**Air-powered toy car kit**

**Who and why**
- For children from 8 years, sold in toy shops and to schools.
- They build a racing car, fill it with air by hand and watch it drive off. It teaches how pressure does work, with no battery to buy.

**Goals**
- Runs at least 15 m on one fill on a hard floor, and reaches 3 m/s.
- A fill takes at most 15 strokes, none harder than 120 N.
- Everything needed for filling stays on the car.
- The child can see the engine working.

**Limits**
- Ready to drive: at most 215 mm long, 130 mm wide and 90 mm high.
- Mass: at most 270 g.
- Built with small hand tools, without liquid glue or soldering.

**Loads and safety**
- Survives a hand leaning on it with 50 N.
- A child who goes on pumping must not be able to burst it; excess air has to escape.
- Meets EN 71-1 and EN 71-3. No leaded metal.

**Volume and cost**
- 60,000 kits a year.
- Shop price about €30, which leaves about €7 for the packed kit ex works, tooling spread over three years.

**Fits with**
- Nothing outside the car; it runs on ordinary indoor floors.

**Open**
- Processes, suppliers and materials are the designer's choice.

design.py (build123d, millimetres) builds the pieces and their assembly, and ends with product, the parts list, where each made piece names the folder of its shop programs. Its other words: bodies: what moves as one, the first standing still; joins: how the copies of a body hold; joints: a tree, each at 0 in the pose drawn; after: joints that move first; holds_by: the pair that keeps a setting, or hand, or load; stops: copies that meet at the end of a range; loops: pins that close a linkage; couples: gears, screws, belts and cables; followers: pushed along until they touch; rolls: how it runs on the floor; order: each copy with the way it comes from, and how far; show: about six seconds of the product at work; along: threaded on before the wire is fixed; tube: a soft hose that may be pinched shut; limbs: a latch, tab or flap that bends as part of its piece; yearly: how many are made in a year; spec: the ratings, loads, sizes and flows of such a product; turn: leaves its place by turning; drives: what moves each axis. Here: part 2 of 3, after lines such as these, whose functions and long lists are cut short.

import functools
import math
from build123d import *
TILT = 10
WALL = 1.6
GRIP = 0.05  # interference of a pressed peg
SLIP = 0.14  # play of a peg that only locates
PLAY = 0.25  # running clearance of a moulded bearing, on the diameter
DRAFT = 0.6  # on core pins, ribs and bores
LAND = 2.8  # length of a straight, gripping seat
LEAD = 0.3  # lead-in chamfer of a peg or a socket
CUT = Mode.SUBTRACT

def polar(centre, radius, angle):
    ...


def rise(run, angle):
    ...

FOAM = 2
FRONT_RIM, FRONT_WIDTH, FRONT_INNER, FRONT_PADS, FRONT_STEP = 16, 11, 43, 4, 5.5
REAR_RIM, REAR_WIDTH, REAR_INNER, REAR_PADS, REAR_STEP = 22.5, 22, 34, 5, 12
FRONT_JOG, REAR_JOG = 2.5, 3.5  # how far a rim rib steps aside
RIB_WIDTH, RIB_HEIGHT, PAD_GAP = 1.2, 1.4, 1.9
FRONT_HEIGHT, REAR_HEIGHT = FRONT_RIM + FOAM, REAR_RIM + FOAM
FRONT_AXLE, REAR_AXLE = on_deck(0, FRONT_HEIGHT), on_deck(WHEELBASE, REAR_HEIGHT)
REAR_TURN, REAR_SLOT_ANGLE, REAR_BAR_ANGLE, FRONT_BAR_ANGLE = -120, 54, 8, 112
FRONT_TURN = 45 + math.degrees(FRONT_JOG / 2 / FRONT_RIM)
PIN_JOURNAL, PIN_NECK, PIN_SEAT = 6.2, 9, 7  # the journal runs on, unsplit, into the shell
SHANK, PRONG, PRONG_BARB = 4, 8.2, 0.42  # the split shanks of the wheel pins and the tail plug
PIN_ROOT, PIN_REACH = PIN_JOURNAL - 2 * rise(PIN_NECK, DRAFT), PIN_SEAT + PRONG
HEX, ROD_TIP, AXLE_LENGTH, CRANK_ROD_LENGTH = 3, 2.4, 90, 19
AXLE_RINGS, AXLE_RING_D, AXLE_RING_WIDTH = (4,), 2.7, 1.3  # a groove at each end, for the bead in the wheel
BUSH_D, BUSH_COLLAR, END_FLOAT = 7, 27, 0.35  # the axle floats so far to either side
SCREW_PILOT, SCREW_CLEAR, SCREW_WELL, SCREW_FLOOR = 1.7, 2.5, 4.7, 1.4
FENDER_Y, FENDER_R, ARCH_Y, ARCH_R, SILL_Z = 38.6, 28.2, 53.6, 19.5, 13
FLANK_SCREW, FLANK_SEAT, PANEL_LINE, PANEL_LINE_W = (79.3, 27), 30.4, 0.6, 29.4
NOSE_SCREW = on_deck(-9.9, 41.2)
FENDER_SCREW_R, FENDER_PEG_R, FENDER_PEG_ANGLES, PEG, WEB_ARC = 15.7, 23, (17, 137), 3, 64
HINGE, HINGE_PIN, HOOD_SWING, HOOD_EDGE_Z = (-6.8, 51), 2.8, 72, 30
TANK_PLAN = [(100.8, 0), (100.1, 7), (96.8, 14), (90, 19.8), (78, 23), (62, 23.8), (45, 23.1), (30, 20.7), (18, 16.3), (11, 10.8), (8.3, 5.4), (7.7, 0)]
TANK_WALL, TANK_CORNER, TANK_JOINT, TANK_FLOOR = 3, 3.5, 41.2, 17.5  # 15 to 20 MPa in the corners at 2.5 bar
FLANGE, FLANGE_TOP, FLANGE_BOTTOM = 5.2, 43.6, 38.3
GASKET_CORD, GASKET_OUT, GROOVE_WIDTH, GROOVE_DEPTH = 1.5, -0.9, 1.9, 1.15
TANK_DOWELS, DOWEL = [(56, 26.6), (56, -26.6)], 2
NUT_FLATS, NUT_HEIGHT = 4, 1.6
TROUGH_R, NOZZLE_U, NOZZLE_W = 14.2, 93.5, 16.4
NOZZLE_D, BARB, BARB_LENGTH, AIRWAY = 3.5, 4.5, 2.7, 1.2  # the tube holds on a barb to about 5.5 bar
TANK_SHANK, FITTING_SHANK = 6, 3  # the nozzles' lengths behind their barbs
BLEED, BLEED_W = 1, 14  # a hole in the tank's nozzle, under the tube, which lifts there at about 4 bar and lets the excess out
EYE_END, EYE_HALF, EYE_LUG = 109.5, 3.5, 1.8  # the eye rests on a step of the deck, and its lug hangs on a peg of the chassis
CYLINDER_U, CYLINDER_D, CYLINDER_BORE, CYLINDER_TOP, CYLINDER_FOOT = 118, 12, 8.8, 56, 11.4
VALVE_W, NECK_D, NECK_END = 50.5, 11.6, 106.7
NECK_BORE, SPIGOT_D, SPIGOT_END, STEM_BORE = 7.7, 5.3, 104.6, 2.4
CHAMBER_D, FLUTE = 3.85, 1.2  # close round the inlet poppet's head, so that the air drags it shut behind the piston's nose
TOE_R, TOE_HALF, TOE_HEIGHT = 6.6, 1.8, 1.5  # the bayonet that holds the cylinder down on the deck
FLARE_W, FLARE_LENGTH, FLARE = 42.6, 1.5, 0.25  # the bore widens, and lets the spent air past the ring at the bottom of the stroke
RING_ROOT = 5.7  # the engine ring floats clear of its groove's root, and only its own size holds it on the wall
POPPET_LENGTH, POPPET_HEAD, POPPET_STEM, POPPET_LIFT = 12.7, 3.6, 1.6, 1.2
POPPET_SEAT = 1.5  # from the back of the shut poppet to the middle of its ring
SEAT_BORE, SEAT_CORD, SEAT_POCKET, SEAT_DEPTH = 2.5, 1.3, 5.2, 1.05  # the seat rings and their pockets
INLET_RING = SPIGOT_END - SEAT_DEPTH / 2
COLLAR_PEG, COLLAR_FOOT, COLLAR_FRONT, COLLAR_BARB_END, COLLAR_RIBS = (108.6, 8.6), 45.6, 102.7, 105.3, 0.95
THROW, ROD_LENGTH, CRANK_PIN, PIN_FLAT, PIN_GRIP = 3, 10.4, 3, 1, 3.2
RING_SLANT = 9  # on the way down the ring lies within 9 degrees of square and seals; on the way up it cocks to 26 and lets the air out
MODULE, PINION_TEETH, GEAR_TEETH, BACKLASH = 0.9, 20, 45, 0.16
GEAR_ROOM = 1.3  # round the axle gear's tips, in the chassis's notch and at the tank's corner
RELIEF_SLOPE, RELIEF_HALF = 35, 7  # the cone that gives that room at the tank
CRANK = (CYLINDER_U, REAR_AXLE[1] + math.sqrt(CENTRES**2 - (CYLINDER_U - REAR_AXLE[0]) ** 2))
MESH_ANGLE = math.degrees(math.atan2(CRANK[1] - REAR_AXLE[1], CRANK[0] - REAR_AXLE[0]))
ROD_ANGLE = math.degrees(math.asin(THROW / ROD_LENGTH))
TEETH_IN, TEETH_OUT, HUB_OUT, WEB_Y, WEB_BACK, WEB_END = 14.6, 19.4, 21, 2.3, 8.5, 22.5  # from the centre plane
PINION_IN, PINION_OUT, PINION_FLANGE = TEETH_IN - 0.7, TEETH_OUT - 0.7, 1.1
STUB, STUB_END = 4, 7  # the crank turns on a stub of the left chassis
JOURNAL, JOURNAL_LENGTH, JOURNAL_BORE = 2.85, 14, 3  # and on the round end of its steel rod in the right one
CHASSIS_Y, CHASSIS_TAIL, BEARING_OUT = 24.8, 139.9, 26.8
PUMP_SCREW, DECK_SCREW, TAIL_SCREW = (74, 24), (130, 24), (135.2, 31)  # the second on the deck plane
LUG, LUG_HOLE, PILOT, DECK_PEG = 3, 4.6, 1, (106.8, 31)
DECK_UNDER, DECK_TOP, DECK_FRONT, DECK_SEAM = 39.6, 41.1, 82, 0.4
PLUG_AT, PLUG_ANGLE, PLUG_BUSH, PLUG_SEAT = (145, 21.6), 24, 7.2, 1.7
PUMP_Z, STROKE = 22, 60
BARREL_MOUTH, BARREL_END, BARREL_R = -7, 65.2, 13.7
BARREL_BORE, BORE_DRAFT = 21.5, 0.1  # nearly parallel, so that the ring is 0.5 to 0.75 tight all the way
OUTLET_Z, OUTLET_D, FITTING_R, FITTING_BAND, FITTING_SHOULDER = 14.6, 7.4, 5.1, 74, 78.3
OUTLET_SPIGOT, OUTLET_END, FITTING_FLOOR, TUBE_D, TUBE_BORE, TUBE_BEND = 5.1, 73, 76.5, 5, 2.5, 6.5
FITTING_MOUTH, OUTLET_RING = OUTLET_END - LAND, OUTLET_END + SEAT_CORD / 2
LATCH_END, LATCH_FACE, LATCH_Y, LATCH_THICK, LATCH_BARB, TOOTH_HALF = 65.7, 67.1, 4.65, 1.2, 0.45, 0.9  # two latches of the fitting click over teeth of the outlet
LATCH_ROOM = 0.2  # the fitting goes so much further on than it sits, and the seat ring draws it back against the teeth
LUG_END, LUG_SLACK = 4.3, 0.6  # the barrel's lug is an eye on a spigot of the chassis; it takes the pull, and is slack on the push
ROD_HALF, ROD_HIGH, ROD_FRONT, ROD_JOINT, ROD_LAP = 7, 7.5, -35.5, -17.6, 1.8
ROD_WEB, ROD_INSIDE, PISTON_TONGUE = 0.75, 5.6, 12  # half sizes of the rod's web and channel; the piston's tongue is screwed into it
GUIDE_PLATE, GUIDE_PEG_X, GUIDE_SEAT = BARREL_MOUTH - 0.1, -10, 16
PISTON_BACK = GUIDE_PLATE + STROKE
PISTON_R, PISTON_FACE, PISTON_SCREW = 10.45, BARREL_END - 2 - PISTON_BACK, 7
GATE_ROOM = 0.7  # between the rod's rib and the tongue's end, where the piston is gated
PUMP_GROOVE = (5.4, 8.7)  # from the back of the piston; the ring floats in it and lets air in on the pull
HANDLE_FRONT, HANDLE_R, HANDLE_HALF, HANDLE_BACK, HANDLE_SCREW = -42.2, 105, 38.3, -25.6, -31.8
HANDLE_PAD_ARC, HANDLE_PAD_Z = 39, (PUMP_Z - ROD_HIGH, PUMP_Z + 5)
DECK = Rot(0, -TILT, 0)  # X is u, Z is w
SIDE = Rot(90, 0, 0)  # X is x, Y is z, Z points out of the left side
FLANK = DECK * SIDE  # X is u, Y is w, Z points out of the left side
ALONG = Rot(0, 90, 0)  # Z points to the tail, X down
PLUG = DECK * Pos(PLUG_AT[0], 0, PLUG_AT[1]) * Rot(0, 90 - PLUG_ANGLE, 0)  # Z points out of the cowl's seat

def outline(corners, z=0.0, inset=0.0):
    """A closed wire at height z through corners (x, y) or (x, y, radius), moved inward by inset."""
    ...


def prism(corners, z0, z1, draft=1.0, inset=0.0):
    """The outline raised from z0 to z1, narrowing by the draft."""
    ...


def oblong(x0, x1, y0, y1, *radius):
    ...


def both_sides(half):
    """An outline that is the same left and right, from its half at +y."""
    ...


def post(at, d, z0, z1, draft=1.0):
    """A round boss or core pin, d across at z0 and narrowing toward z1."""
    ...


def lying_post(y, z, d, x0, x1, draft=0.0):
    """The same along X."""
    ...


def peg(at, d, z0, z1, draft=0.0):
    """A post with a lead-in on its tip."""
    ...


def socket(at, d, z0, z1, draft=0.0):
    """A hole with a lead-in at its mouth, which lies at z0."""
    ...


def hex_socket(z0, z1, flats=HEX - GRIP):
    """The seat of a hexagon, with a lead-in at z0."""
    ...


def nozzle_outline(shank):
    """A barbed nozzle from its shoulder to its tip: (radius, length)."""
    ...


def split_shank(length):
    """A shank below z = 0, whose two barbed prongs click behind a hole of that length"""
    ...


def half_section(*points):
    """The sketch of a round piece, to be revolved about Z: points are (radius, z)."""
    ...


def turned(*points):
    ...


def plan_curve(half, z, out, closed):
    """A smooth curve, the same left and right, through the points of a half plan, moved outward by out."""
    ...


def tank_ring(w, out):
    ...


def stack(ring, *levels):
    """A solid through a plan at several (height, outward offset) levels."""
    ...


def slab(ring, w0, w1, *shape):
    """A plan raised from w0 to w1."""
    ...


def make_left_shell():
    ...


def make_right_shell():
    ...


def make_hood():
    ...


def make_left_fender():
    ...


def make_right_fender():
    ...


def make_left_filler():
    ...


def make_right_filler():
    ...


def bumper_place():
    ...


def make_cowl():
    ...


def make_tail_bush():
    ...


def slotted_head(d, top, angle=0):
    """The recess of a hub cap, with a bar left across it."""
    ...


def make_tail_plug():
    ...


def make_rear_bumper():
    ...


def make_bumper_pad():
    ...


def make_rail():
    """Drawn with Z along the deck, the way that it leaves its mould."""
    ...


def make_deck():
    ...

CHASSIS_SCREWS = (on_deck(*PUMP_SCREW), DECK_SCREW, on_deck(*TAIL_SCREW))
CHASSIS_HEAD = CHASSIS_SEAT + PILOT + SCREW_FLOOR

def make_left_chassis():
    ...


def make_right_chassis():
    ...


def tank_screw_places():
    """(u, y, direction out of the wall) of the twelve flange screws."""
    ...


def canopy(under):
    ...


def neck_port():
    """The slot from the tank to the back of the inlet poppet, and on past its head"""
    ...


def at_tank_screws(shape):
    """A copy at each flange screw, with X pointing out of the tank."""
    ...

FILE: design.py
def make_tank_top():
    with BuildPart() as top:
        add(canopy(0))
        add(slab(tank_ring, TANK_JOINT, FLANGE_TOP, FLANGE))
        add(lying_post(0, VALVE_W, NECK_D + 0.2, 97, NECK_END, DRAFT))
        add(prism(oblong(NECK_END - 2.6, NECK_END, -2, 2), VALVE_W + 5, VALVE_W + 8))
        u, y = COLLAR_PEG
        for side in (-1, 1):
            add(prism(oblong(104, u + 2.4, side * y - 2.3, side * y + 2.3, 1), TANK_JOINT, FLANGE_TOP - 0.2))
            add(post((u, side * y), 4.2, FLANGE_TOP - 0.3, COLLAR_FOOT))
            add(peg((u, side * y), 2.6, COLLAR_FOOT, COLLAR_FOOT + LAND))
        # a rim stands round the inner half of each screw's head
        rim = turned((2.2, FLANGE_TOP - 0.1), (3.3, FLANGE_TOP - 0.1), (3.25, FLANGE_TOP + 1), (2.25, FLANGE_TOP + 1))
        add(at_tank_screws(rim & prism(oblong(-4, 0.8, -4, 4), FLANGE_TOP - 1, FLANGE_TOP + 2, 0)))
        add([peg(at, DOWEL, TANK_JOINT, TANK_JOINT - 2.4) for at in TANK_DOWELS])
        add(canopy(TANK_WALL), mode=CUT)
        # the inlet valve's chamber
        axis = (-VALVE_W, 0)
        add(ALONG * socket(axis, NECK_BORE, NECK_END, SPIGOT_END - 0.1), mode=CUT)
        add(ALONG * post(axis, SEAT_POCKET, SPIGOT_END, SPIGOT_END - SEAT_DEPTH, 0), mode=CUT)
        add(ALONG * post(axis, CHAMBER_D, SPIGOT_END - 0.5, INLET_RING - POPPET_SEAT - POPPET_LIFT, 0), mode=CUT)
        add(neck_port(), mode=CUT)
        add([post(at, 2.4, FLANGE_TOP + 1, TANK_JOINT - 1) for at in tank_screw_places()], mode=CUT)
    return top.part


def pump_trough(under=0.0):
    return DECK.inverse() * lying_post(0, PUMP_Z, 2 * (TROUGH_R + under), -10, 110)


def bowl():
    knee, corner = TANK_FLOOR + 4, 4
    inset = rise(TANK_JOINT - knee, 3)
    with BuildPart() as tub:
        add(stack(tank_ring, (TANK_JOINT, 0), (knee, -inset)))
        arc = [polar((0, 0), corner, angle) for angle in (0, 25, 50, 75)]
        add(Solid.make_loft([tank_ring(knee - down * 1.035, out - corner - inset - 0.06 * down) for out, down in arc]))
        split(bisect_by=Plane((30, 0, TANK_FLOOR), z_dir=(0.55, 0, 1)), keep=Keep.TOP)
        add(pump_trough(), mode=CUT)
    return tub.part


def bowl_room():
    floor = TANK_FLOOR + TANK_WALL
    with BuildPart() as room:
        add(stack(tank_ring, (TANK_JOINT + TANK_WALL, -TANK_WALL), (floor, -TANK_WALL - rise(TANK_JOINT - floor, 3))))
        add(pump_trough(TANK_WALL), mode=CUT)
        fillet([e for e in room.edges() if e.bounding_box().max.Z < TANK_JOINT - 1], TANK_WALL)
    return room.part


def keel_slots():
    """They core out the solid front of the keels beside the trough, from below"""
    plan = [(25, 15.3), (35, 16.2), (50, 16.6), (50, 19), (35, 18.4), (25, 16.9)]
    with BuildPart() as slots:
        add([prism([(u, side * y) for u, y in plan], TANK_FLOOR - 1, 28, DRAFT) for side in (-1, 1)])
        split(bisect_by=Plane((50, 0, TANK_FLOOR + 1.7), z_dir=(0.29, 0, 1)), keep=Keep.BOTTOM)
    return slots.part


def gear_relief():
    """It takes the tank's lower corner back from the inner edge of the axle gear's teeth"""
    radius = MODULE * (GEAR_TEETH / 2 + 1) + GEAR_ROOM / math.cos(math.radians(RELIEF_SLOPE)) + rise(RELIEF_HALF, RELIEF_SLOPE)
    return SIDE * post(REAR_AXLE, 2 * radius, TEETH_IN + RELIEF_HALF, TEETH_IN - RELIEF_HALF, RELIEF_SLOPE)


def bleed_hole(length):
    return SIDE * post((NOZZLE_U, BLEED_W), BLEED, 0, length, 0)


def eye_hole(length):
    return SIDE * post(DECK_PEG, PEG + SLIP, 0, -length, 0)


def make_tank_bottom():
    nozzle, (u, w), pocket = (NOZZLE_U, 0), DECK_PEG, FLANGE_BOTTOM - NUT_HEIGHT - LEAD
    lug = [(u - 2.65, FLANGE_BOTTOM + 0.5), (u - 2.55, w - 2.7, 2.4), (u + 2.55, w - 2.7, 2.4), (u + 2.65, FLANGE_BOTTOM + 0.5)]
    with BuildPart() as bottom:
        add(bowl())
        add(slab(tank_ring, FLANGE_BOTTOM, TANK_JOINT, FLANGE))
        add(prism(oblong(103, EYE_END, -EYE_HALF, EYE_HALF), FLANGE_BOTTOM, TANK_JOINT, 0))
        add(SIDE * prism(lug, -EYE_HALF, -EYE_LUG, 0) & prism(oblong(100, 115, EYE_LUG, EYE_HALF), FLANGE_BOTTOM + 0.5, 25, DRAFT))
        add(post(nozzle, NOZZLE_D + 2.6, 21, NOZZLE_W, 2))
        spout = [(r, NOZZLE_W - along) for r, along in nozzle_outline(TANK_SHANK)]
        add(Pos(*nozzle) * turned((0, NOZZLE_W), *spout, (0, spout[-1][1])))
        # each nut is pressed into a pocket under the flange
        block = prism(oblong(-3.8, 1.1, -3.2, 3.2), FLANGE_BOTTOM + 0.2, pocket)
        add(at_tank_screws(block - hex_socket(pocket, FLANGE_BOTTOM, NUT_FLATS - 0.08)))
        add([bowl_room(), keel_slots(), gear_relief()], mode=CUT)
        groove = Face(tank_ring(TANK_JOINT, GASKET_OUT + GROOVE_WIDTH / 2), [tank_ring(TANK_JOINT, GASKET_OUT - GROOVE_WIDTH / 2)])
        extrude(groove, GROOVE_DEPTH, dir=(0, 0, -1), mode=CUT)
        add(post(nozzle, AIRWAY, spout[-1][1] - 0.1, 26, -DRAFT), mode=CUT)
        add([bleed_hole(3), eye_hole(5)], mode=CUT)
        add([socket(at, DOWEL + SLIP, TANK_JOINT, FLANGE_BOTTOM - 1) for at in TANK_DOWELS], mode=CUT)
        add([post(at, 2.4, FLANGE_BOTTOM - 0.01, TANK_JOINT + 1) for at in tank_screw_places()], mode=CUT)
    return bottom.part


def make_tank_gasket():
    path = plan_curve(TANK_PLAN, 0, GASKET_OUT, True)
    with BuildPart() as gasket:
        with BuildSketch(Plane(path @ 0, x_dir=(0, 0, 1), z_dir=path % 0)):
            Circle(GASKET_CORD / 2)
        sweep(path=path)
    return gasket.part


def make_poppet():
    """The back of its head is at z = 0, and the stem points up."""
    head, stem = POPPET_HEAD / 2, POPPET_STEM / 2
    with BuildPart() as poppet:
        revolve(half_section((0, 0), (head, 0), (head, 0.83), (stem, 2), (stem - 0.1, POPPET_LENGTH), (0, POPPET_LENGTH)), Axis.Z)
        fillet(poppet.edges().sort_by(Axis.Z)[-1], 0.45)
    return poppet.part


# ---------------------------------------------------------------- engine


def make_cylinder():
    radius, foot, bore, shoulder = CYLINDER_D / 2, CYLINDER_FOOT / 2, CYLINDER_BORE / 2, DECK_TOP + 1.5
    joint, tip, sole = NECK_END - CYLINDER_U, SPIGOT_END - CYLINDER_U, DECK_UNDER - TOE_HEIGHT
    low, wide = bore + 0.04, bore + 0.04 + FLARE
    with BuildPart() as cylinder:
        revolve(half_section((0, CYLINDER_TOP), (radius - 0.1, CYLINDER_TOP), (radius, VALVE_W), (radius, shoulder), (foot, shoulder),
                             (foot, DECK_UNDER - 0.05), (TOE_R, DECK_UNDER - 0.1), (TOE_R - 0.05, sole), (0, sole)), Axis.Z)
        fillet(cylinder.edges().sort_by(Axis.Z)[-1], 0.6)
        add(post((0, 0), CYLINDER_D - 2, CYLINDER_TOP, CYLINDER_TOP - 0.3, 45), mode=CUT)
        for side in (-1, 1):
            add(prism(oblong(-9, 9, side * TOE_HALF, side * 9), sole - 1, DECK_UNDER, 0), mode=CUT)
        add(lying_post(0, VALVE_W, 6.4, -bore, joint + 1))
        add(Pos(0, 0, VALVE_W) * ALONG * Solid.revolve(half_section((0, joint), (NECK_D / 2, joint), (NECK_D / 2, joint + 1.9), (0, joint + 2.1)), 360, Axis.Z))
        add(ALONG * peg((-VALVE_W, 0), SPIGOT_D, joint, tip))
        add(prism(oblong(joint, joint + 1.9, -2, 2), VALVE_W + 5, VALVE_W + 8))
        revolve(half_section((0, sole), (wide + 0.35, sole), (wide + 0.03, sole + 0.8), (wide, FLARE_W - FLARE_LENGTH), (low, FLARE_W),
                             (bore - 0.08, CYLINDER_TOP - WALL), (0, CYLINDER_TOP - WALL)), Axis.Z, mode=CUT)
        add(lying_post(0, VALVE_W, STEM_BORE + 0.05, tip - 1, -2, DRAFT), mode=CUT)
    return cylinder.part


def arch(radius, u0, u1):
    """A saddle over the valve's axis, with draft on its legs and ends."""
    foot, spread = COLLAR_FOOT - 1, rise(VALVE_W - COLLAR_FOOT + 1, 1)
    corners = [(u0, radius, VALVE_W), (u0, radius + spread, foot), (u0, -radius - spread, foot), (u0, -radius, VALVE_W)]
    rim = Wire([Edge.make_three_point_arc(corners[3], (u0, 0, VALVE_W + radius), corners[0]), *map(Edge.make_line, corners, corners[1:])])
    return Solid.extrude(Face(rim), (u1 - u0, 0, 0)) & prism(oblong(u0, u1, -20, 20), foot, VALVE_W + 10, DRAFT)


def make_collar():
    inner, front, back, (u, y) = NECK_D / 2 + 0.12, COLLAR_FRONT, 111.4, COLLAR_PEG
    with BuildPart() as collar:
        add(arch(inner + 1.2, front, back))
        add(arch(inner + 1.5, front, back - 3 * COLLAR_RIBS))
        for k in range(3):
            add(arch(inner + 1.5, back - 0.65 - COLLAR_RIBS * k, back - COLLAR_RIBS * k))
        tab = [(u - 2.8, 5), (back + 0.1, 5), (back + 0.1, y + 2.7, 2.6), (u - 2.8, y + 2.7, 2.6)]
        for side in (-1, 1):
            add(prism([(c[0], side * c[1], *c[2:]) for c in tab], COLLAR_FOOT, VALVE_W - 0.2))
        split(bisect_by=Plane.XY.offset(COLLAR_FOOT), keep=Keep.TOP)
        add(arch(inner, front - 1, NECK_END + 2.15), mode=CUT)
        add(arch(3.35, front, back + 1), mode=CUT)
        add(prism(oblong(NECK_END - 2.8, NECK_END + 2.1, -2.2, 2.2), VALVE_W, VALVE_W + 10, DRAFT), mode=CUT)
        for side in (-1, 1):
            add(post((u, side * y), 2.6 + SLIP, COLLAR_FOOT - 1, COLLAR_FOOT + LAND + 0.1, 0), mode=CUT)
            barb = [(-w, side * half) for half, w in ((5.4, VALVE_W - 2.5), (inner + 0.3, VALVE_W - 0.2), (inner + 0.3, COLLAR_FOOT + 0.2), (5.4, VALVE_W - 3))]
            add(ALONG * prism(barb, front + 0.3, COLLAR_BARB_END, 0) - lying_post(0, VALVE_W, 2 * inner - 0.04, front, back))  # clicks under the neck
    return collar.part


def ring_place():
    """The engine ring's middle plane on the piston."""
    return Pos(0, ROD_LENGTH) * Rot(0, 0, -RING_SLANT) * Rot(-90, 0, 0)


def make_piston():
    """Piston and rod in one piece, seen from the side, with its eye at the origin. The nose on its crown knocks the inlet valve open as it passes the top."""
    land, root = CYLINDER_BORE / 2 - 0.4, RING_ROOT / 2
    nose = [(x, ROD_LENGTH + y, *r) for x, y, *r in ((-2.9, 1.6), (1.7, 1), (1.7, 5.6, 0.5), (-0.6, 6.8, 0.5), (-2.9, 4.6, 0.6))]
    with BuildPart() as piston:
        for side in (-1, 1):
            add(post((0, 0), CRANK_PIN + 2.8, 0, side * (WEB_Y - 0.3)))
            add(prism([(-1.7, 1.5), (1.7, 1.5), (1.4, ROD_LENGTH - 1.2), (-1.4, ROD_LENGTH - 1.2)], 0, side * 1.2))
            add(prism(nose, 0, side * 1.4))
        half = [(root, 0.9), (land, 0.9), (land, 1.3), (land - 0.6, 1.85), (0, 1.85)]
        head = half_section(*half, *((r, -z) for r, z in reversed(half)))
        add(ring_place() * Solid.revolve(head, 360, Axis.Z))
        add(post((0, 0), CRANK_PIN + PLAY, -3, 3, 0), mode=CUT)
    return piston.part


def gear_outline(teeth, z, first):
    """Involute teeth of 20 degrees, the first of them centred at that angle."""
    pitch = MODULE * teeth / 2
    base, tip, root = pitch * math.cos(math.radians(20)), pitch + MODULE, pitch - 1.25 * MODULE

    def involute(r):
        pressure = math.acos(min(base / r, 1))
        return math.tan(pressure) - pressure

    def spot(r, centre, side):
        half = (math.pi * MODULE - BACKLASH) / (4 * pitch) + involute(pitch) - involute(r)
        return Vector(*polar((0, 0), r, centre + side * math.degrees(half)), z)

    edges = []
    for k in range(teeth):
        centre, following = first + 360 * k / teeth, first + 360 * (k + 1) / teeth
        edges += [Edge.make_three_point_arc(*(spot(r, centre, -1) for r in (root, pitch, tip))), Edge.make_line(spot(tip, centre, -1), spot(tip, centre, 1)),
                  Edge.make_three_point_arc(*(spot(r, centre, 1) for r in (tip, pitch, root))), Edge.make_line(spot(root, centre, 1), spot(root, following, -1))]
    return Face(Wire(edges))


def crank_pin_flat(inset):
    """What is left of the crank pin's end beside its flat, which lines the two crank halves up"""
    return prism(oblong(-THROW - 3, -THROW + PIN_FLAT - inset, -3, 3), WEB_Y - 1, WEB_Y + PIN_GRIP, 0)


def make_crank_gear():
    inside, tip, hub, pin = PINION_IN - PINION_FLANGE, MODULE * (PINION_TEETH / 2 + 1), STUB + 3.4, (-THROW, 0)
    with BuildPart() as gear:
        extrude(gear_outline(PINION_TEETH, PINION_IN, MESH_ANGLE + 180), PINION_OUT - PINION_IN, dir=(0, 0, 1))
        add(post((0, 0), 2 * tip + 0.3, PINION_IN, inside))
        add(post((0, 0), 12.8, PINION_IN + 0.5, HUB_OUT, -1), mode=CUT)
        add(post((0, 0), hub, PINION_IN, HUB_OUT))
        with PolarLocations(4.8, 4, 30):
            add(prism(oblong(-2, 2, -0.5, 0.5), PINION_IN, PINION_OUT - 0.1, 0))
        add([post((0, 0), hub, inside, WEB_Y, DRAFT), post(pin, CRANK_PIN + 2.5, inside, WEB_Y, DRAFT)])
        add(socket(pin, CRANK_PIN - GRIP, WEB_Y, WEB_Y + PIN_GRIP) & crank_pin_flat(0), mode=CUT)
        add(socket((0, 0), STUB + PLAY, HUB_OUT, STUB_END - 0.4, DRAFT), mode=CUT)
    return gear.part


def make_crank_web():
    """The other half of the crank: it carries the pin, and sits on the short rod's hexagon"""
    pin = (-THROW, 0)
    with BuildPart() as web:
        add([post((0, 0), HEX + 3.6, -WEB_Y, -WEB_BACK), post(pin, CRANK_PIN + 2.2, -WEB_Y, -WEB_Y - LAND)])
        add(post(pin, CRANK_PIN, -WEB_Y, WEB_Y, 0))
        add(peg(pin, CRANK_PIN, WEB_Y, WEB_Y + PIN_GRIP) & crank_pin_flat(0))
        add(hex_socket(-WEB_BACK, CRANK_ROD_LENGTH - WEB_END), mode=CUT)
    return web.part


def make_axle_gear():
    rim, tip = MODULE * (GEAR_TEETH / 2 - 1.25) - 1.6, MODULE * (GEAR_TEETH / 2 + 1)
    with BuildPart() as gear:
        extrude(gear_outline(GEAR_TEETH, TEETH_IN, MESH_ANGLE + 180 / GEAR_TEETH), TEETH_OUT - TEETH_IN, dir=(0, 0, 1))
        add(post((0, 0), 2 * rim, TEETH_IN, TEETH_OUT), mode=CUT)
        revolve(half_section((0, HUB_OUT), (5.5, HUB_OUT), (5.9, HUB_OUT - 0.6), (rim, HUB_OUT - 0.6), (rim + 0.2, HUB_OUT - 0.3), (tip + 0.15, HUB_OUT - 0.3),
                             (tip + 0.15, TEETH_OUT),
                             (rim, TEETH_OUT), (rim - 0.5, TEETH_OUT - 0.5), (3.5, TEETH_OUT - 0.5), (3.3, 10), (0, 10)), Axis.Z)
        add(hex_socket(10, HUB_OUT + 1), mode=CUT)
    return gear.part


def hex_rod(length, rings=()):
    with BuildPart() as rod:
        with BuildSketch():
            RegularPolygon(HEX / 2, 6, major_radius=False)
        extrude(amount=length)
        revolve(half_section((0, 0), (ROD_TIP / 2, 0), (ROD_TIP / 2 + 1, 1), (ROD_TIP / 2 + 1, length - 1), (ROD_TIP / 2, length), (0, length)), Axis.Z,
                mode=Mode.INTERSECT)
        for z in (*rings, *(length - far + AXLE_RING_WIDTH for far in rings)):
            revolve(half_section((AXLE_RING_D / 2, z - AXLE_RING_WIDTH), (HEX, z - AXLE_RING_WIDTH), (HEX, z), (AXLE_RING_D / 2, z)), Axis.Z, mode=CUT)
    return rod.part


def make_axle():
    return hex_rod(AXLE_LENGTH, AXLE_RINGS)


def make_crank_rod():
    """Its lower end is turned round, and is the crank's right journal"""
    with BuildPart() as rod:
        add(hex_rod(CRANK_ROD_LENGTH))
        revolve(half_section((JOURNAL / 2, 0), (HEX, 0), (HEX, JOURNAL_LENGTH), (JOURNAL / 2, JOURNAL_LENGTH)), Axis.Z, mode=CUT)
    return rod.part


def make_axle_bush():
    """It slips onto the hexagon, so that the wheel cannot push it tight against the chassis"""
    start, collar, radius, end = HUB_OUT + 0.6, BUSH_COLLAR, BUSH_D / 2, REAR_INNER + BUSH_COLLAR - BEARING_OUT - END_FLOAT
    with BuildPart() as bush:
        revolve(half_section((0, start), (radius - 0.4, start), (radius, start + 0.4), (radius, collar), (radius + 2, collar), (radius + 2, collar + WALL),
                             (radius, collar + WALL), (radius - 0.15, end), (0, end)), Axis.Z)
        add(hex_socket(start, end + 1, HEX + 0.08), mode=CUT)
    return bush.part


# ---------------------------------------------------------------- pump


def lug_slot(z0, z1):
    """The slot of the barrel's lug, from the side."""
    up, seat, half = PUMP_Z - PUMP_SCREW[1], PUMP_SCREW[0], LUG_HOLE / 2
    return SIDE * prism(oblong(up - half, up + half, seat - half - LUG_SLACK, seat + half, half - 0.1), z0, z1, 0)


def make_barrel():
    """Along Z, with X pointing down."""
    bore, floor, tail = BARREL_BORE / 2, BARREL_END - 2, BARREL_R - 0.65
    narrow = bore - rise(floor - BARREL_MOUTH, BORE_DRAFT)
    outlet, (screw_x, screw_z) = (PUMP_Z - OUTLET_Z, 0), PUMP_SCREW
    up, tooth = PUMP_Z - screw_z, LATCH_Y + LATCH_BARB
    with BuildPart() as barrel:
        revolve(half_section((bore + 0.6, BARREL_MOUTH), (BARREL_R, BARREL_MOUTH), (tail, BARREL_END - 0.8), (tail - 0.8, BARREL_END),
                             (0, BARREL_END), (0, floor), (narrow, floor), (bore, BARREL_MOUTH + 1.6)), Axis.Z)
        for side in (-1, 1):
            add(prism(oblong(-3, 3, side * 14.2 - 1.3, side * 14.2 + 1.3), BARREL_MOUTH, BARREL_MOUTH + 2.4, 0))
        add(post(outlet, OUTLET_D, FITTING_MOUTH, BARREL_END - 0.5, -1))
        add(peg(outlet, OUTLET_SPIGOT, FITTING_MOUTH, OUTLET_END))
        teeth = both_sides([(-LATCH_FACE, tooth), (-LATCH_FACE - 0.4, tooth), (-FITTING_MOUTH + 0.3, OUTLET_D / 2 - 0.2)])
        add(Pos(*outlet) * ALONG * prism(teeth, -TOOTH_HALF, TOOTH_HALF, 0))
        lug = [(up - 4.1, BARREL_END - 0.5), (up + 4.1, BARREL_END - 0.5), (up + 3.9, screw_x + LUG_END, 3.7), (up - 3.9, screw_x + LUG_END, 3.7)]
        add(SIDE * prism(lug, -2, 2, 0) & prism(oblong(-10, 10, -LUG / 2 - 0.1, LUG / 2 + 0.1), BARREL_END - 1, 85, 0.7))
        add(lug_slot(-3, 3), mode=CUT)
        add(post(outlet, STEM_BORE + 0.2, floor - 1, OUTLET_END + 1, DRAFT), mode=CUT)
    return barrel.part


def latch_window(side, reach):
    return prism(oblong(-TOOTH_HALF - 0.15, TOOTH_HALF + 0.15, side * LATCH_Y, side * reach), LATCH_FACE, FITTING_MOUTH - 0.4, 0)

def make_valve_fitting():
    """Two latches hold it on the barrel's outlet, where it nips the seat ring: one ring seals both the valve and the joint"""
    bore, chamber, nip, skirt = SEAT_POCKET / 2, POPPET_HEAD / 2 + 0.25, OUTLET_END + SEAT_DEPTH, OUTLET_D / 2
    mouth, spout = FITTING_MOUTH + LATCH_ROOM, [(r, FITTING_SHOULDER + along) for r, along in nozzle_outline(FITTING_SHANK)]
    with BuildPart() as fitting:
        revolve(half_section((bore + LEAD, mouth), (skirt - 0.05, mouth), (skirt, FITTING_BAND), (FITTING_R, FITTING_BAND),
                             (FITTING_R - 0.07, FITTING_SHOULDER), *spout, (AIRWAY / 2, spout[-1][1]),
                             (AIRWAY / 2 + 0.1, FITTING_FLOOR), (chamber, FITTING_FLOOR), (chamber, nip), (bore, nip), (bore + 0.03, mouth + LEAD)), Axis.Z)
        for side in (-1, 1):
            add(prism(oblong(-2.3, 2.3, side * LATCH_Y, side * (LATCH_Y + LATCH_THICK)), FITTING_BAND, LATCH_END, DRAFT))
            add(prism(oblong(-2.3, 2.3, side * skirt, side * (LATCH_Y + LATCH_THICK)), FITTING_BAND, FITTING_BAND + 2))
            add(latch_window(side, 7), mode=CUT)
        add(post((0, 0), 2 * chamber, FITTING_FLOOR, FITTING_FLOOR + 0.7) & prism(oblong(-3, 3, -1, 1), 70, 80, 0), mode=CUT)  # lets air past the open poppet
    return fitting.part


def make_rod_guide():
    """One of two like halves, with Z across the car."""
    bore, plate, back, front = BARREL_R + 0.1, GUIDE_PLATE - WALL, -1.2, -13.5
    with BuildPart() as guide:
        add(lying_post(0, 0, 2 * (bore + 1.5), plate - 1, back + 1) & prism(oblong(plate - 0.3, back, -20, 20), 0, 20, DRAFT))
        add(prism(oblong(front, plate + 0.5, -ROD_HIGH - 1.8, ROD_HIGH + 1.8), 0, ROD_HALF + 1.8))
        for side in (-1, 1):
            add(post((front + 2.5, side * 11.7), 5.6, 0, 4))
        split(bisect_by=Plane.XY, keep=Keep.TOP)
        add(post((GUIDE_PEG_X, 0), PEG + 1, ROD_HALF + 1, GUIDE_SEAT, 0.7))
        add(peg((GUIDE_PEG_X, 0), PEG, GUIDE_SEAT, GUIDE_SEAT + LAND))
        add(lying_post(0, 0, 2 * bore, plate, back + 1) & prism(oblong(GUIDE_PLATE - 0.13, 5, -20, 20), -1, 20, DRAFT), mode=CUT)
        add(prism(oblong(front - 1, back, -ROD_HIGH - 0.2, ROD_HIGH + 0.2), -1, ROD_HALF + 0.2, 0.6), mode=CUT)
        add(prism(oblong(GUIDE_PLATE - 0.05, BARREL_MOUTH + 2.55, -3.15, 3.15), 10, 20, DRAFT), mode=CUT)
        add(peg((front + 2.5, 11.7), 2.6, 0, -LAND))
        add(post((front + 2.5, 11.7), 2.6, 5, 1.2), mode=CUT)
        add(socket((front + 2.5, -11.7), 2.6 - GRIP, 0, 5), mode=CUT)
    return guide.part


def make_pump_rod():
    seat = PISTON_BACK - PISTON_TONGUE - GATE_ROOM
    with BuildPart() as rod:
        for way in (-1, 1):
            add(prism(oblong(ROD_JOINT if way > 0 else ROD_FRONT, PISTON_BACK, -ROD_HALF, ROD_HALF), 0, way * ROD_HIGH, 0.6))
            for side in (-1, 1):
                add(prism(oblong(ROD_JOINT + WALL, seat - WALL, side * 0.6, side * ROD_INSIDE), way * (ROD_HIGH + 1), way * ROD_WEB, 0.6), mode=CUT)
            add(prism(oblong(seat, PISTON_BACK + 1, -ROD_INSIDE, ROD_INSIDE), way * (ROD_HIGH + 1), way * ROD_WEB, 0.6), mode=CUT)
        add(prism(oblong(ROD_FRONT + 1.3, ROD_JOINT - 0.2, -ROD_INSIDE, ROD_INSIDE), -ROD_HIGH - 1, -ROD_LAP, 0.6), mode=CUT)
        add([post((x, 0), SCREW_CLEAR, -3, 1, 0) for x in (HANDLE_SCREW, PISTON_BACK - PISTON_SCREW)], mode=CUT)
    return rod.part


def piston_cup():
    """The hollow of the pump piston's face, and two ports that the ring uncovers on the pull; the lower one clears the check valve's stem."""
    start = PUMP_GROOVE[0]
    return post((0, 0), 11.5, WALL + 0.6, PISTON_FACE + 1, -1) + prism(oblong(-1.6, 1.6, -12, 12), start, PISTON_FACE + 1, -1)


def piston_pilot():
    return SIDE * post((0, -PISTON_SCREW), SCREW_PILOT, 0, -ROD_HIGH, 0)


def make_pump_piston():
    """Y is up. Its tongue lies in the rod's channel and takes a screw, so that the piston guides the rod's end"""
    land, root, (start, end), plate = PISTON_R, 7.85, PUMP_GROOVE, ROD_INSIDE - 0.15
    half = [(plate, 0), (plate, ROD_WEB + WALL), (2.1, ROD_WEB + WALL), (2.1, ROD_HIGH - 0.8)]
    with BuildPart() as piston:
        revolve(half_section((0, 0), (land, 0), (land, WALL), (root, WALL + 0.05), (root, start - WALL - 0.05), (land, start - WALL), (land, start - 0.05),
                             (root, start), (root, end), (land - 0.1, end + 0.1), (land - 0.15, PISTON_FACE - 0.5), (land - 0.6, PISTON_FACE), (0, PISTON_FACE)), Axis.Z)
        add(piston_cup(), mode=CUT)
        tongue = prism([*half, *((-x, y) for x, y in reversed(half))], 0, -PISTON_TONGUE, DRAFT)
        add(tongue & prism(oblong(-9, 9, ROD_WEB, 9), 0, -PISTON_TONGUE, 0))
        add(piston_pilot(), mode=CUT)
    return piston.part


def handle_plan(z, inset):
    """The handle from above: a bowed front, two horns, and the stem."""
    bow, centre = math.radians(HANDLE_PAD_ARC / 2 - 0.5), HANDLE_FRONT + HANDLE_R
    corner = (centre - (HANDLE_R - HANDLE_HALF * math.sin(bow)) / math.cos(bow), HANDLE_HALF, 3.5)
    half = [(centre - HANDLE_R / math.cos(bow), 0, HANDLE_R), corner, (HANDLE_BACK, HANDLE_HALF, 2.6), (HANDLE_BACK, 31, 3), (-30.2, 25, 10),
            (-32.2, ROD_HALF, 3.5), (ROD_JOINT - 0.1, ROD_HALF)]
    return outline(both_sides(half), z, inset)


def handle_notch():
    """The lap for the tongue of the rod."""
    return prism(oblong(ROD_FRONT - 0.2, -10, -ROD_HALF - 0.25, ROD_HALF + 0.25), -ROD_HIGH - 1, 0, 0.6)


def make_handle():
    with BuildPart() as handle:
        add(Solid.make_loft([handle_plan(z, inset) for z, inset in ((-ROD_HIGH, 0), (ROD_HIGH - 1.4, 0.15))], ruled=True))
        add(Solid.make_loft([handle_plan(z, inset) for z, inset in ((ROD_HIGH - 1.4, 0.15), (ROD_HIGH - 0.5, 0.45), (ROD_HIGH, 1.3))], ruled=True))
        add(Solid.make_loft([handle_plan(z, inset) for z, inset in ((-ROD_HIGH - 1, WALL - 0.1), (ROD_HIGH - WALL, WALL + 0.1))], ruled=True), mode=CUT)
        add(handle_notch(), mode=CUT)
        add(post((HANDLE_SCREW, 0), 4.8, ROD_HIGH - 1, 0))
        add(prism(oblong(HANDLE_FRONT + 1, ROD_JOINT - 1, -0.7, 0.7), ROD_HIGH - 1, 0.1))  # backs the boss against a hard pull
        add(post((HANDLE_SCREW, 0), SCREW_PILOT, -1, ROD_HIGH + 1, 0), mode=CUT)
        with BuildSketch(Plane.XY.offset(ROD_HIGH)):
            for side in (-1, 1):
                with Locations((-32.3, side * 32.2)):
                    RectangleRounded(3, 5.5, 1.2, rotation=-side * 18)
        extrude(amount=-0.4, mode=CUT)
    return handle.part


def make_handle_pad():
    with BuildPart() as pad:
        revolve(half_section((HANDLE_R, 0), (HANDLE_R + FOAM, 0), (HANDLE_R + FOAM, HANDLE_PAD_Z[1] - HANDLE_PAD_Z[0]),
                             (HANDLE_R, HANDLE_PAD_Z[1] - HANDLE_PAD_Z[0])), Axis.Z, HANDLE_PAD_ARC)
    return pad.part


# ---------------------------------------------------------------- wheels


def stepped_outline(width, step, jog, half, draft=0):
    """A rib, or the gap between two pads: it crosses the rim and steps aside on the way."""
    slant = half * math.tan(math.radians(22.5))
    low, high, aside = step - jog / 2, step + jog / 2, jog / 2
    near, far = half - rise(low + slant, draft), half - rise(width - high + slant, draft)
    return [(aside - near, 0), (aside + near, 0), (aside + half, low + slant), (half - aside, high + slant), (far - aside, width), (-far - aside, width),
            (-half - aside, high - slant), (aside - half, low - slant)]


def radial(corners, r0, r1):
    """An outline on a wheel's rim, raised from radius r0 to r1."""
    return Rot(90, 90, 0) * prism(corners, r0, r1, 0)


def rim_ribs(rim, width, step, jog, count):
    top = rim + RIB_HEIGHT
    crown = half_section((0, 0), (top - rise(step, 1), 0), (top, step), (top - rise(width - step, 1), width), (0, width))
    rib = radial(stepped_outline(width, step, jog, RIB_WIDTH / 2, DRAFT), rim - 0.8, top + 1) & Solid.revolve(crown, 360, Axis.Z)
    return [Rot(0, 0, 360 * (k + 0.5) / count) * rib for k in range(count)]


def wheel_slots(r0, r1, width, floor, first):
    slot = prism(oblong(r0, r1, -width / 2, width / 2, width / 2 - 0.1), floor, 30, -1)
    return [Rot(0, 0, first + 90 * k) * slot for k in range(4)]


def front_slots():
    return wheel_slots(7, 13.4, 1.9, 6.4, -FRONT_TURN)


def rear_slots():
    return wheel_slots(10.6, 16.8, 2.4, 11, REAR_SLOT_ANGLE)


def make_front_wheel():
    rim, width, bore, hub = FRONT_RIM, FRONT_WIDTH, (PIN_JOURNAL + PLAY) / 2, FENDER_Y + 0.2 - FRONT_INNER
    seat = hub + PIN_NECK - 0.4
    with BuildPart() as wheel:
        revolve(half_section((bore - rise(PIN_NECK, DRAFT), hub), (bore + 1.3, hub), (bore + 1.45, seat - 1.5), (8.8, seat - 1.5), (9.2, 7.2), (rim - 1.6, width - 1.8),
                             (rim - 1.4, 0), (rim - 0.07, 0), (rim, FRONT_STEP), (rim - 0.07, width),
                             (rim - 1, width), (7.8, 8.2), (7.4, seat), (bore, seat)), Axis.Z)
        add(rim_ribs(rim, width, FRONT_STEP, FRONT_JOG, FRONT_PADS))
        add(front_slots(), mode=CUT)
    return wheel.part


def make_rear_wheel():
    rim, width, cap = REAR_RIM, REAR_WIDTH, 14
    with BuildPart() as wheel:
        revolve(half_section((0, 0), (3.6, 0), (3.8, cap - 2.4), (6.4, cap - 2.4), (6.7, 3.5), (12.6, 3.5), (13.6, 16.3), (rim - 1.7, width - 1.9),
                             (rim - 1.4, 0), (rim - 0.13, 0), (rim, REAR_STEP),
                             (rim - 0.11, width), (rim - 1.2, width), (12.2, 17.3), (11.2, 5), (8.2, 5), (7.9, cap - 0.4), (7.5, cap), (0, cap)), Axis.Z)
        add(rim_ribs(rim, width, REAR_STEP, REAR_JOG, REAR_PADS))
        add(rear_slots(), mode=CUT)
        add(slotted_head(12.8, cap, REAR_BAR_ANGLE), mode=CUT)
        # the wheel bottoms on the axle's end, and a bead across the socket's corners clicks into the axle's groove
        floor = AXLE_LENGTH / 2 - REAR_INNER
        add(hex_socket(0, floor, HEX - 0.04), mode=CUT)
        start, bead = floor - AXLE_RINGS[0], AXLE_RING_D / 2 + 0.1
        add(turned((HEX / 2 + 0.3, start - 0.1), (bead, start + 0.7), (bead, start + 1), (HEX / 2 + 0.3, start + AXLE_RING_WIDTH + 0.05)))
    return wheel.part


def pin_core():
    """Cores the wheel pin out"""
    return post((0, 0), 2, -PIN_REACH - 2, PIN_NECK - 2, DRAFT)


def make_wheel_pin():
    tip = PIN_ROOT / 2 - rise(PIN_SEAT, DRAFT)
    with BuildPart() as pin:
        revolve(half_section((0, PIN_NECK + 3.6), (5.2, PIN_NECK + 3.6), (5.6, PIN_NECK + 3.2), (5.7, PIN_NECK), (PIN_JOURNAL / 2, PIN_NECK),
                             (tip, LEAD - PIN_SEAT), (tip - LEAD, -PIN_SEAT), (0, -PIN_SEAT)), Axis.Z)
        add(Pos(0, 0, -PIN_SEAT) * split_shank(PRONG))
        add(pin_core(), mode=CUT)
        add(slotted_head(8.8, PIN_NECK + 3.6), mode=CUT)
    return pin.part


def tread_pad(rim, width, step, jog, count):
    with BuildPart() as pad:
        revolve(half_section((rim, 0), (rim + FOAM, 0), (rim + FOAM, width), (rim, width)), Axis.Z)
        gap = radial(stepped_outline(width, step, jog, PAD_GAP / 2), rim - 2, rim + 4)
        add([gap, Rot(0, 0, 360 / count) * gap], mode=CUT)
        add(min(pad.solids(), key=lambda s: s.volume), mode=Mode.REPLACE)
    return pad.part


def make_front_pad():
    return tread_pad(FRONT_RIM, FRONT_WIDTH, FRONT_STEP, FRONT_JOG, FRONT_PADS)


def make_rear_pad():
    return tread_pad(REAR_RIM, REAR_WIDTH, REAR_STEP, REAR_JOG, REAR_PADS)


# ---------------------------------------------------------------- bought parts


def o_ring(bore, cord):
    with BuildPart() as ring:
        Torus((bore + cord) / 2, cord / 2)
    return ring.part


def pan_screw(d, length, head, height, point):
    with BuildPart() as screw:
        revolve(half_section((0, -length), (d * 0.1 if point else d / 2 - 0.25, -length), (d / 2, -length + (point or 0.25)), (d / 2, 0), (head / 2, 0),
                             (head / 2, 0.5 * height),
                             (0.44 * head, 0.8 * height), (0.3 * head, height), (0, height)), Axis.Z)
        for angle in (0, 90):
            add(Rot(0, 0, angle) * prism(oblong(-0.3 * head, 0.3 * head, -0.3, 0.3), height + 0.1, 0.4 * height, 5), mode=CUT)
    return screw.part


def make_tapping_screw():
    return pan_screw(2.2, 6.5, 4.2, 1.8, 1.75)


def make_tank_screw():
    return pan_screw(2, 8, 4, 1.6, 0)


def make_tank_nut():
    with BuildPart() as nut:
        with BuildSketch():
            RegularPolygon(NUT_FLATS / 2, 6, major_radius=False)
            Circle(1, mode=CUT)
        extrude(amount=NUT_HEIGHT)
    return nut.part


def tube_end(shank):
    """An end of the tube, stretched over a nozzle whose shoulder lies at z = 0."""
    wall = (TUBE_D**2 - TUBE_BORE**2) / 4
    radii = [(NOZZLE_D / 2 - 0.02, 0.1), (NOZZLE_D / 2 - 0.02, shank - 1.2), (BARB / 2 - 0.02, shank - 0.1), (BARB / 2 - 0.02, shank + 0.3),
             (TUBE_BORE / 2, shank + BARB_LENGTH)]
    return turned(*radii, *((math.sqrt(r**2 + wall), z) for r, z in reversed(radii)))


def make_tube():
    """From the pump's fitting up to the tank's nozzle"""
    ends = [Pos(FITTING_SHOULDER, 0, OUTLET_Z) * ALONG, DECK * Pos(NOZZLE_U, 0, NOZZLE_W) * Rot(180, 0, 0)]
    start, top = ((end * Pos(0, 0, shank + BARB_LENGTH)).position for end, shank in zip(ends, (FITTING_SHANK, TANK_SHANK)))
    corner = Vector(top.X + rise(top.Z - OUTLET_Z, TILT), 0, OUTLET_Z)
    with BuildPart() as tube:
        with BuildLine() as path:
            FilletPolyline(start, corner, top, radius=TUBE_BEND)
        with BuildSketch(Plane(start, z_dir=(1, 0, 0))):
            Circle(TUBE_D / 2)
            Circle(TUBE_BORE / 2, mode=CUT)
        sweep(path=path.line)
        add([ends[0] * tube_end(FITTING_SHANK), ends[1] * tube_end(TANK_SHANK)])
    return tube.part


# ---------------------------------------------------------------- assembly

SIDES = (Location(), Rot(180, 0, 0))  # left, right
PUMP = Pos(0, 0, PUMP_Z)
CRANKSHAFT = FLANK * Pos(*CRANK)
REAR_HUBS = [FLANK * Pos(*REAR_AXLE) * side for side in SIDES]
FRONT_HUBS = [Pos(0, 0, FRONT_HEIGHT) * SIDE * side for side in SIDES]
PISTON = CRANKSHAFT * Pos(-THROW, 0) * Rot(0, 0, -ROD_ANGLE)
CHECK_LIFT, BAR = FITTING_FLOOR - OUTLET_RING - POPPET_SEAT, 2.9

if __name__ == "__main__":
    front_wheel, rear_wheel, front_pad, rear_pad = make_front_wheel(), make_rear_wheel(), make_front_pad(), make_rear_pad()
    wheel_pin, axle_bush, rod_guide, poppet, seat_ring = make_wheel_pin(), make_axle_bush(), make_rod_guide(), make_poppet(), o_ring(SEAT_BORE, SEAT_CORD)
    screw, tank_screw, tank_nut = make_tapping_screw(), make_tank_screw(), make_tank_nut()
    front_wheels = [hub * Pos(0, 0, FRONT_INNER) * Rot(0, 0, FRONT_TURN) for hub in FRONT_HUBS]
    rear_wheels = [hub * Pos(0, 0, REAR_INNER) * Rot(0, 0, REAR_TURN) for hub in REAR_HUBS]
    screw_places = [
        PUMP * Pos(HANDLE_SCREW, 0, -ROD_LAP) * SIDES[1],
        *(FLANK * Pos(*at, CHASSIS_HEAD) for at in CHASSIS_SCREWS),
        FLANK * Pos(*NOSE_SCREW, SCREW_FLOOR),
        *(FLANK * Pos(*FLANK_SCREW) * side * Pos(0, 0, FLANK_SEAT) for side in SIDES),
        *(SIDE * Pos(0, FRONT_HEIGHT + FENDER_SCREW_R) * side * Pos(0, 0, FENDER_Y + SCREW_FLOOR) for side in SIDES),
        PUMP * Pos(PISTON_BACK - PISTON_SCREW, 0, -ROD_WEB) * SIDES[1],
    ]
    assembly = Compound(children=[
        FLANK * make_left_chassis(),  # Left chassis-1
        FLANK * make_right_chassis(),  # Right chassis-1
        DECK * make_deck(),  # Deck-1
        DECK * ALONG * make_rail(),  # Deck rail-1
        FLANK * make_left_shell(),  # Left shell-1
        FLANK * make_right_shell(),  # Right shell-1
        FRONT_HUBS[0] * make_left_fender(),  # Left fender-1
        FRONT_HUBS[0] * make_right_fender(),  # Right fender-1
        FLANK * make_left_filler(),  # Left filler-1
        FLANK * make_right_filler(),  # Right filler-1
        make_hood(),  # Hood-1
        DECK * make_cowl(),  # Rear cowl-1
        PLUG * make_tail_bush(),  # Tail bush-1
        PLUG * Pos(0, 0, PLUG_SEAT) * make_tail_plug(),  # Tail plug-1
        bumper_place() * make_rear_bumper(),  # Rear bumper-1
        bumper_place() * make_bumper_pad(),  # Bumper pad-1
        DECK * make_tank_top(),  # Tank top-1
        DECK * make_tank_bottom(),  # Tank bottom-1
        DECK * Pos(0, 0, TANK_JOINT - GROOVE_DEPTH / 2) * make_tank_gasket(),  # Tank gasket-1
        *[DECK * Pos(u, y, FLANGE_TOP) * tank_screw for u, y, _ in tank_screw_places()],  # Tank screw
        *[DECK * Pos(u, y, FLANGE_BOTTOM - NUT_HEIGHT) * Rot(0, 0, angle) * tank_nut for u, y, angle in tank_screw_places()],  # Tank nut
        DECK * Pos(CYLINDER_U, 0) * make_cylinder(),  # Engine cylinder-1
        DECK * make_collar(),  # Engine collar-1
        DECK * Pos(INLET_RING - POPPET_SEAT, 0, VALVE_W) * ALONG * poppet,  # Valve poppet-1
        Pos(OUTLET_RING + POPPET_SEAT, 0, OUTLET_Z) * ALONG.inverse() * poppet,  # Valve poppet-2
        DECK * Pos(INLET_RING, 0, VALVE_W) * ALONG * seat_ring,  # Valve seat ring-1
        Pos(OUTLET_RING, 0, OUTLET_Z) * ALONG * seat_ring,  # Valve seat ring-2
        DECK * Pos((SPIGOT_END + NECK_END) / 2, 0, VALVE_W) * ALONG * o_ring(5, 1.5),  # Neck ring-1
        PISTON * make_piston(),  # Engine piston-1
        PISTON * ring_place() * o_ring(6, 1.5),  # Engine ring-1
        CRANKSHAFT * make_crank_gear(),  # Crank gear-1
        CRANKSHAFT * make_crank_web(),  # Crank web-1
        CRANKSHAFT * Pos(0, 0, -WEB_END) * make_crank_rod(),  # Crank rod-1
        REAR_HUBS[0] * make_axle_gear(),  # Axle gear-1
        REAR_HUBS[0] * Pos(0, 0, -AXLE_LENGTH / 2) * make_axle(),  # Rear axle-1
        *[hub * axle_bush for hub in REAR_HUBS],  # Axle bush
        *[place * rear_wheel for place in rear_wheels],  # Rear wheel
        *[place * Rot(0, 0, 360 * (k + 0.5) / REAR_PADS) * rear_pad for place in rear_wheels for k in range(REAR_PADS)],  # Rear tread pad
        *[place * front_wheel for place in front_wheels],  # Front wheel
        *[place * Rot(0, 0, 360 * (k + 0.5) / FRONT_PADS) * front_pad for place in front_wheels for k in range(FRONT_PADS)],  # Front tread pad
        *[hub * Pos(0, 0, FENDER_Y) * Rot(0, 0, FRONT_BAR_ANGLE) * wheel_pin for hub in FRONT_HUBS],  # Wheel pin
        PUMP * ALONG * make_barrel(),  # Pump barrel-1
        Pos(0, 0, OUTLET_Z) * ALONG * make_valve_fitting(),  # Valve fitting-1
        make_tube(),  # Air tube-1
        *[PUMP * SIDE * side * rod_guide for side in SIDES],  # Rod guide
        PUMP * make_pump_rod(),  # Pump rod-1
        PUMP * Pos(PISTON_BACK, 0) * ALONG * Rot(0, 0, 90) * make_pump_piston(),  # Pump piston-1
        PUMP * Pos(PISTON_BACK + PUMP_GROOVE[0] + 1.2, 0) * ALONG * o_ring(17, 2.5),  # Pump ring-1
        PUMP * make_handle(),  # Pump handle-1
        Pos(HANDLE_FRONT + HANDLE_R, 0, HANDLE_PAD_Z[0]) * Rot(0, 0, 180 - HANDLE_PAD_ARC / 2) * make_handle_pad(),  # Handle pad-1
        *[place * screw for place in screw_places],  # Tapping screw
    ])


def copies(name, *numbers):
    """The names of the copies from the first number to the last."""
    return [f"{name}-{k}" for k in range(numbers[0], numbers[-1] + 1)]


def spot(place):
    return list(place.position)


def made(material, finish, *names):
    return {name: {"folder": name.lower().replace(" ", "_"), "material": material, "finish": finish} for name in names}


def put(names, way=None, travel=None):
    names = [names] if isinstance(names, str) else names
    return {"put": names, "from": list(way), "travel": travel} if way else {"put": names}


def pad_steps(name, first, count, place):
    """Each pad of a wheel is pressed on from outside."""
    return [put(f"{name}-{first + k}", (place * Rot(0, 0, 360 * (k + 1) / count)).x_axis.direction, 10) for k in range(count)]


WHITE, DARK, BLUE, BLACK_FOAM = "#f2f2f0 plastic", "#3c3d40 plastic", "#008cc8 clear", "#26262a foam"
LEFT, RIGHT, NOSE, TAIL, ABOVE, BELOW = (0, -1, 0), (0, 1, 0), (-1, 0, 0), (1, 0, 0), (0, 0, 1), (0, 0, -1)
DECK_BACK, DECK_UP, PLUG_OUT = DECK.x_axis.direction, DECK.z_axis.direction, PLUG.z_axis.direction
DETENTS = [("left hood detent", "Left shell-1", 1), ("right hood detent", "Right shell-1", -1)]
REAR_TREADS = [copies("Rear tread pad", 1 + k * REAR_PADS, (k + 1) * REAR_PADS) for k in range(2)]
FRONT_TREADS = [copies("Front tread pad", 1 + k * FRONT_PADS, (k + 1) * FRONT_PADS) for k in range(2)]

# The pump sweeps 21 cm3 a stroke: 12 strokes bring the 94 cm3 tank to 2.5 bar, and 14, the last of them 105 N, to 2.9. From about the 20th the tube
# lifts off the bleed hole. The piston's nose lifts the inlet valve 0.9, from 9 degrees before the top to 79 after it; the air has shut it by 85 to 110,
# and the exhaust opens at 120. A turn of the crank is 68 mm of floor: about 4 m/s at 3,500 rpm, and 20 to 30 m a fill
# The two piston rings, their bores, the crank and the axles get the kit's silicone oil; the tube and its nozzles stay dry.
# There is no motor, cell, cable or board.
product = {
    "name": "Air engine racer",
    "yearly": 60000,
    "pieces": {
        **made("ABS", WHITE, "Left shell", "Right shell", "Left fender", "Right fender", "Left filler", "Right filler", "Hood", "Rear cowl"),
        **made("ABS", WHITE, "Tail plug", "Front wheel", "Rear wheel", "Wheel pin"),
        **made("ABS", DARK, "Left chassis", "Right chassis", "Deck", "Deck rail", "Tail bush", "Rear bumper", "Engine collar"),
        **made("ABS", DARK, "Rod guide", "Pump rod", "Pump piston", "Pump handle"),
        **made("PC", BLUE, "Tank top", "Tank bottom", "Valve fitting"),
        **made("PC", "clear", "Engine cylinder"),
        **made("PC", "#8fb4c0 clear", "Pump barrel"),
        **made("acetal (POM)", WHITE, "Engine piston", "Axle gear"),
        **made("acetal (POM)", DARK, "Axle bush"),
        **made("acetal (POM)", "#2aa0d8 plastic", "Valve poppet"),
        **made("PA6", WHITE, "Crank gear", "Crank web"),
        **made("foam", BLACK_FOAM, "Front tread pad", "Rear tread pad", "Handle pad", "Bumper pad"),
        **made("steel C45", "zinc steel", "Rear axle", "Crank rod"),  # free of lead: a child handles them
        **made("rubber NBR", "black rubber", "Tank gasket"),
        "Air tube": {"bought": "silicone tube 2.5 x 5, 60 Shore A", "material": "silicone", "finish": "#48a8d8 plastic", "tube": TUBE_D},
        "Valve seat ring": {"bought": "ORING 2.5x1.3", "material": "rubber NBR"},
        "Neck ring": {"bought": "ORING 5x1.5", "material": "rubber NBR"},
        "Engine ring": {"bought": "ORING 6x1.5", "material": "rubber NBR"},
        "Pump ring": {"bought": "ORING 17x2.5", "material": "rubber NBR"},
        "Tapping screw": {"bought": "TAPPING 2.2x6.5", "finish": "blackened steel"},
        "Tank screw": {"bought": "ISO7045 M2x8"},
        "Tank nut": {"bought": "ISO4032 M2"},
    },
    "bodies": {
        "frame": ["Left chassis-1"],
        "hood": ["Hood-1"],
        "plunger": ["Pump rod-1", "Pump handle-1", "Handle pad-1", "Pump piston-1", "Pump ring-1", "Tapping screw-1", "Tapping screw-10"],
        "check poppet": ["Valve poppet-2"],
        "inlet poppet": ["Valve poppet-1"],
        "crank": ["Crank gear-1", "Crank web-1", "Crank rod-1"],
        "piston": ["Engine piston-1", "Engine ring-1"],
        "rear axle": ["Rear axle-1", "Axle gear-1", *copies("Axle bush", 1, 2), *copies("Rear wheel", 1, 2), *REAR_TREADS[0], *REAR_TREADS[1]],
        "left front wheel": ["Front wheel-1", *FRONT_TREADS[0]],
        "right front wheel": ["Front wheel-2", *FRONT_TREADS[1]],
    },
    "joins": [
        # The hexagons carry the torque. The wheels' beads keep them on, and the gear is tapped on to its depth in a jig
        *([piece, "Rear axle-1", "press"] for piece in ("Axle gear-1", *copies("Rear wheel", 1, 2))),
        *([nut, "Tank bottom-1", "press"] for nut in copies("Tank nut", 1, 12)),
        # These are pressed only to stay together while the car is built; the screwed chassis and shells then shut them in
        *([a, b, "press"] for a, b in (
            ("Crank gear-1", "Crank web-1"), ("Crank rod-1", "Crank web-1"), ("Rod guide-1", "Rod guide-2"), ("Rod guide-1", "Left shell-1"),
            ("Rod guide-2", "Right shell-1"), ("Left filler-1", "Left chassis-1"), ("Right filler-1", "Right chassis-1"))),
        *(["Air tube-1", nozzle, "press"] for nozzle in ("Valve fitting-1", "Tank bottom-1")),  # stretched over the barbs
        *([a, b, "snap"] for a, b in (
            ("Engine collar-1", "Tank top-1"), ("Rear cowl-1", "Deck-1"), ("Tail plug-1", "Left chassis-1"), ("Tail plug-1", "Right chassis-1"),
            ("Wheel pin-1", "Left shell-1"), ("Wheel pin-2", "Right shell-1"), ("Valve fitting-1", "Pump barrel-1"))),
        ["Pump ring-1", "Pump piston-1", "snap"],  # stretched over the piston's face; it floats 0.8 in its groove
        # The pads are self-adhesive
        ["Handle pad-1", "Pump handle-1", "glue"],
        ["Bumper pad-1", "Rear bumper-1", "glue"],
        *([pad, f"Rear wheel-{k + 1}", "glue"] for k in range(2) for pad in REAR_TREADS[k]),
        *([pad, f"Front wheel-{k + 1}", "glue"] for k in range(2) for pad in FRONT_TREADS[k]),
    ],
    "joints": [
        {"name": "hood", "type": "hinge", "on": "frame", "moves": "hood", "at": [HINGE[0], 0, HINGE[1]], "axis": RIGHT, "range": [0, HOOD_SWING],
         "holds_by": ["Hood-1", "left hood detent"]},
        {"name": "pump", "type": "slide", "on": "frame", "moves": "plunger", "at": spot(PUMP), "axis": NOSE, "range": [0, STROKE], "after": {"hood": HOOD_SWING}},
        {"name": "check valve", "type": "slide", "on": "frame", "moves": "check poppet", "at": [OUTLET_RING, 0, OUTLET_Z], "axis": TAIL,
         "range": [0, CHECK_LIFT], "holds_by": "load"},
        {"name": "inlet valve", "type": "slide", "on": "frame", "moves": "inlet poppet", "at": spot(DECK * Pos(INLET_RING, 0, VALVE_W)), "axis": list(-DECK_BACK),
         "range": [0, POPPET_LIFT], "holds_by": "load"},
        {"name": "crank", "type": "hinge", "on": "frame", "moves": "crank", "at": spot(CRANKSHAFT), "axis": RIGHT},
        {"name": "piston", "type": "turn-slide", "on": "frame", "moves": "piston", "at": spot(PISTON * ring_place()), "axis": list(DECK_UP), "about": RIGHT},
        {"name": "rear axle", "type": "hinge", "on": "frame", "moves": "rear axle", "at": spot(REAR_HUBS[0]), "axis": LEFT},
        {"name": "left front wheel", "type": "hinge", "on": "frame", "moves": "left front wheel", "at": [0, -FRONT_INNER, FRONT_HEIGHT], "axis": LEFT},
        {"name": "right front wheel", "type": "hinge", "on": "frame", "moves": "right front wheel", "at": [0, FRONT_INNER, FRONT_HEIGHT], "axis": LEFT},
    ],
    # Air pushes on the down stroke only, with 15 N at 2.5 bar and 9 N at 1.5; the rolling car brings the piston back up
    "drives": [{"joint": "piston.slide", "by": ["Engine cylinder-1", "Engine piston-1"], "rated": 9, "peak": 15, "speed": 1100}],
    "stops": [
        {"joint": "pump", "at": 0, "between": ["Pump piston-1", "Pump barrel-1"]},
        {"joint": "pump", "at": STROKE, "between": ["Pump piston-1", "Rod guide-1"]},
    ],
    "loops": [{"between": ["piston", "crank"], "at": spot(PISTON), "axis": RIGHT}],
    "couples": [{"follows": "rear axle", "drive": "crank", "ratio": PINION_TEETH / GEAR_TEETH, "between": ["Axle gear-1", "Crank gear-1"]}],
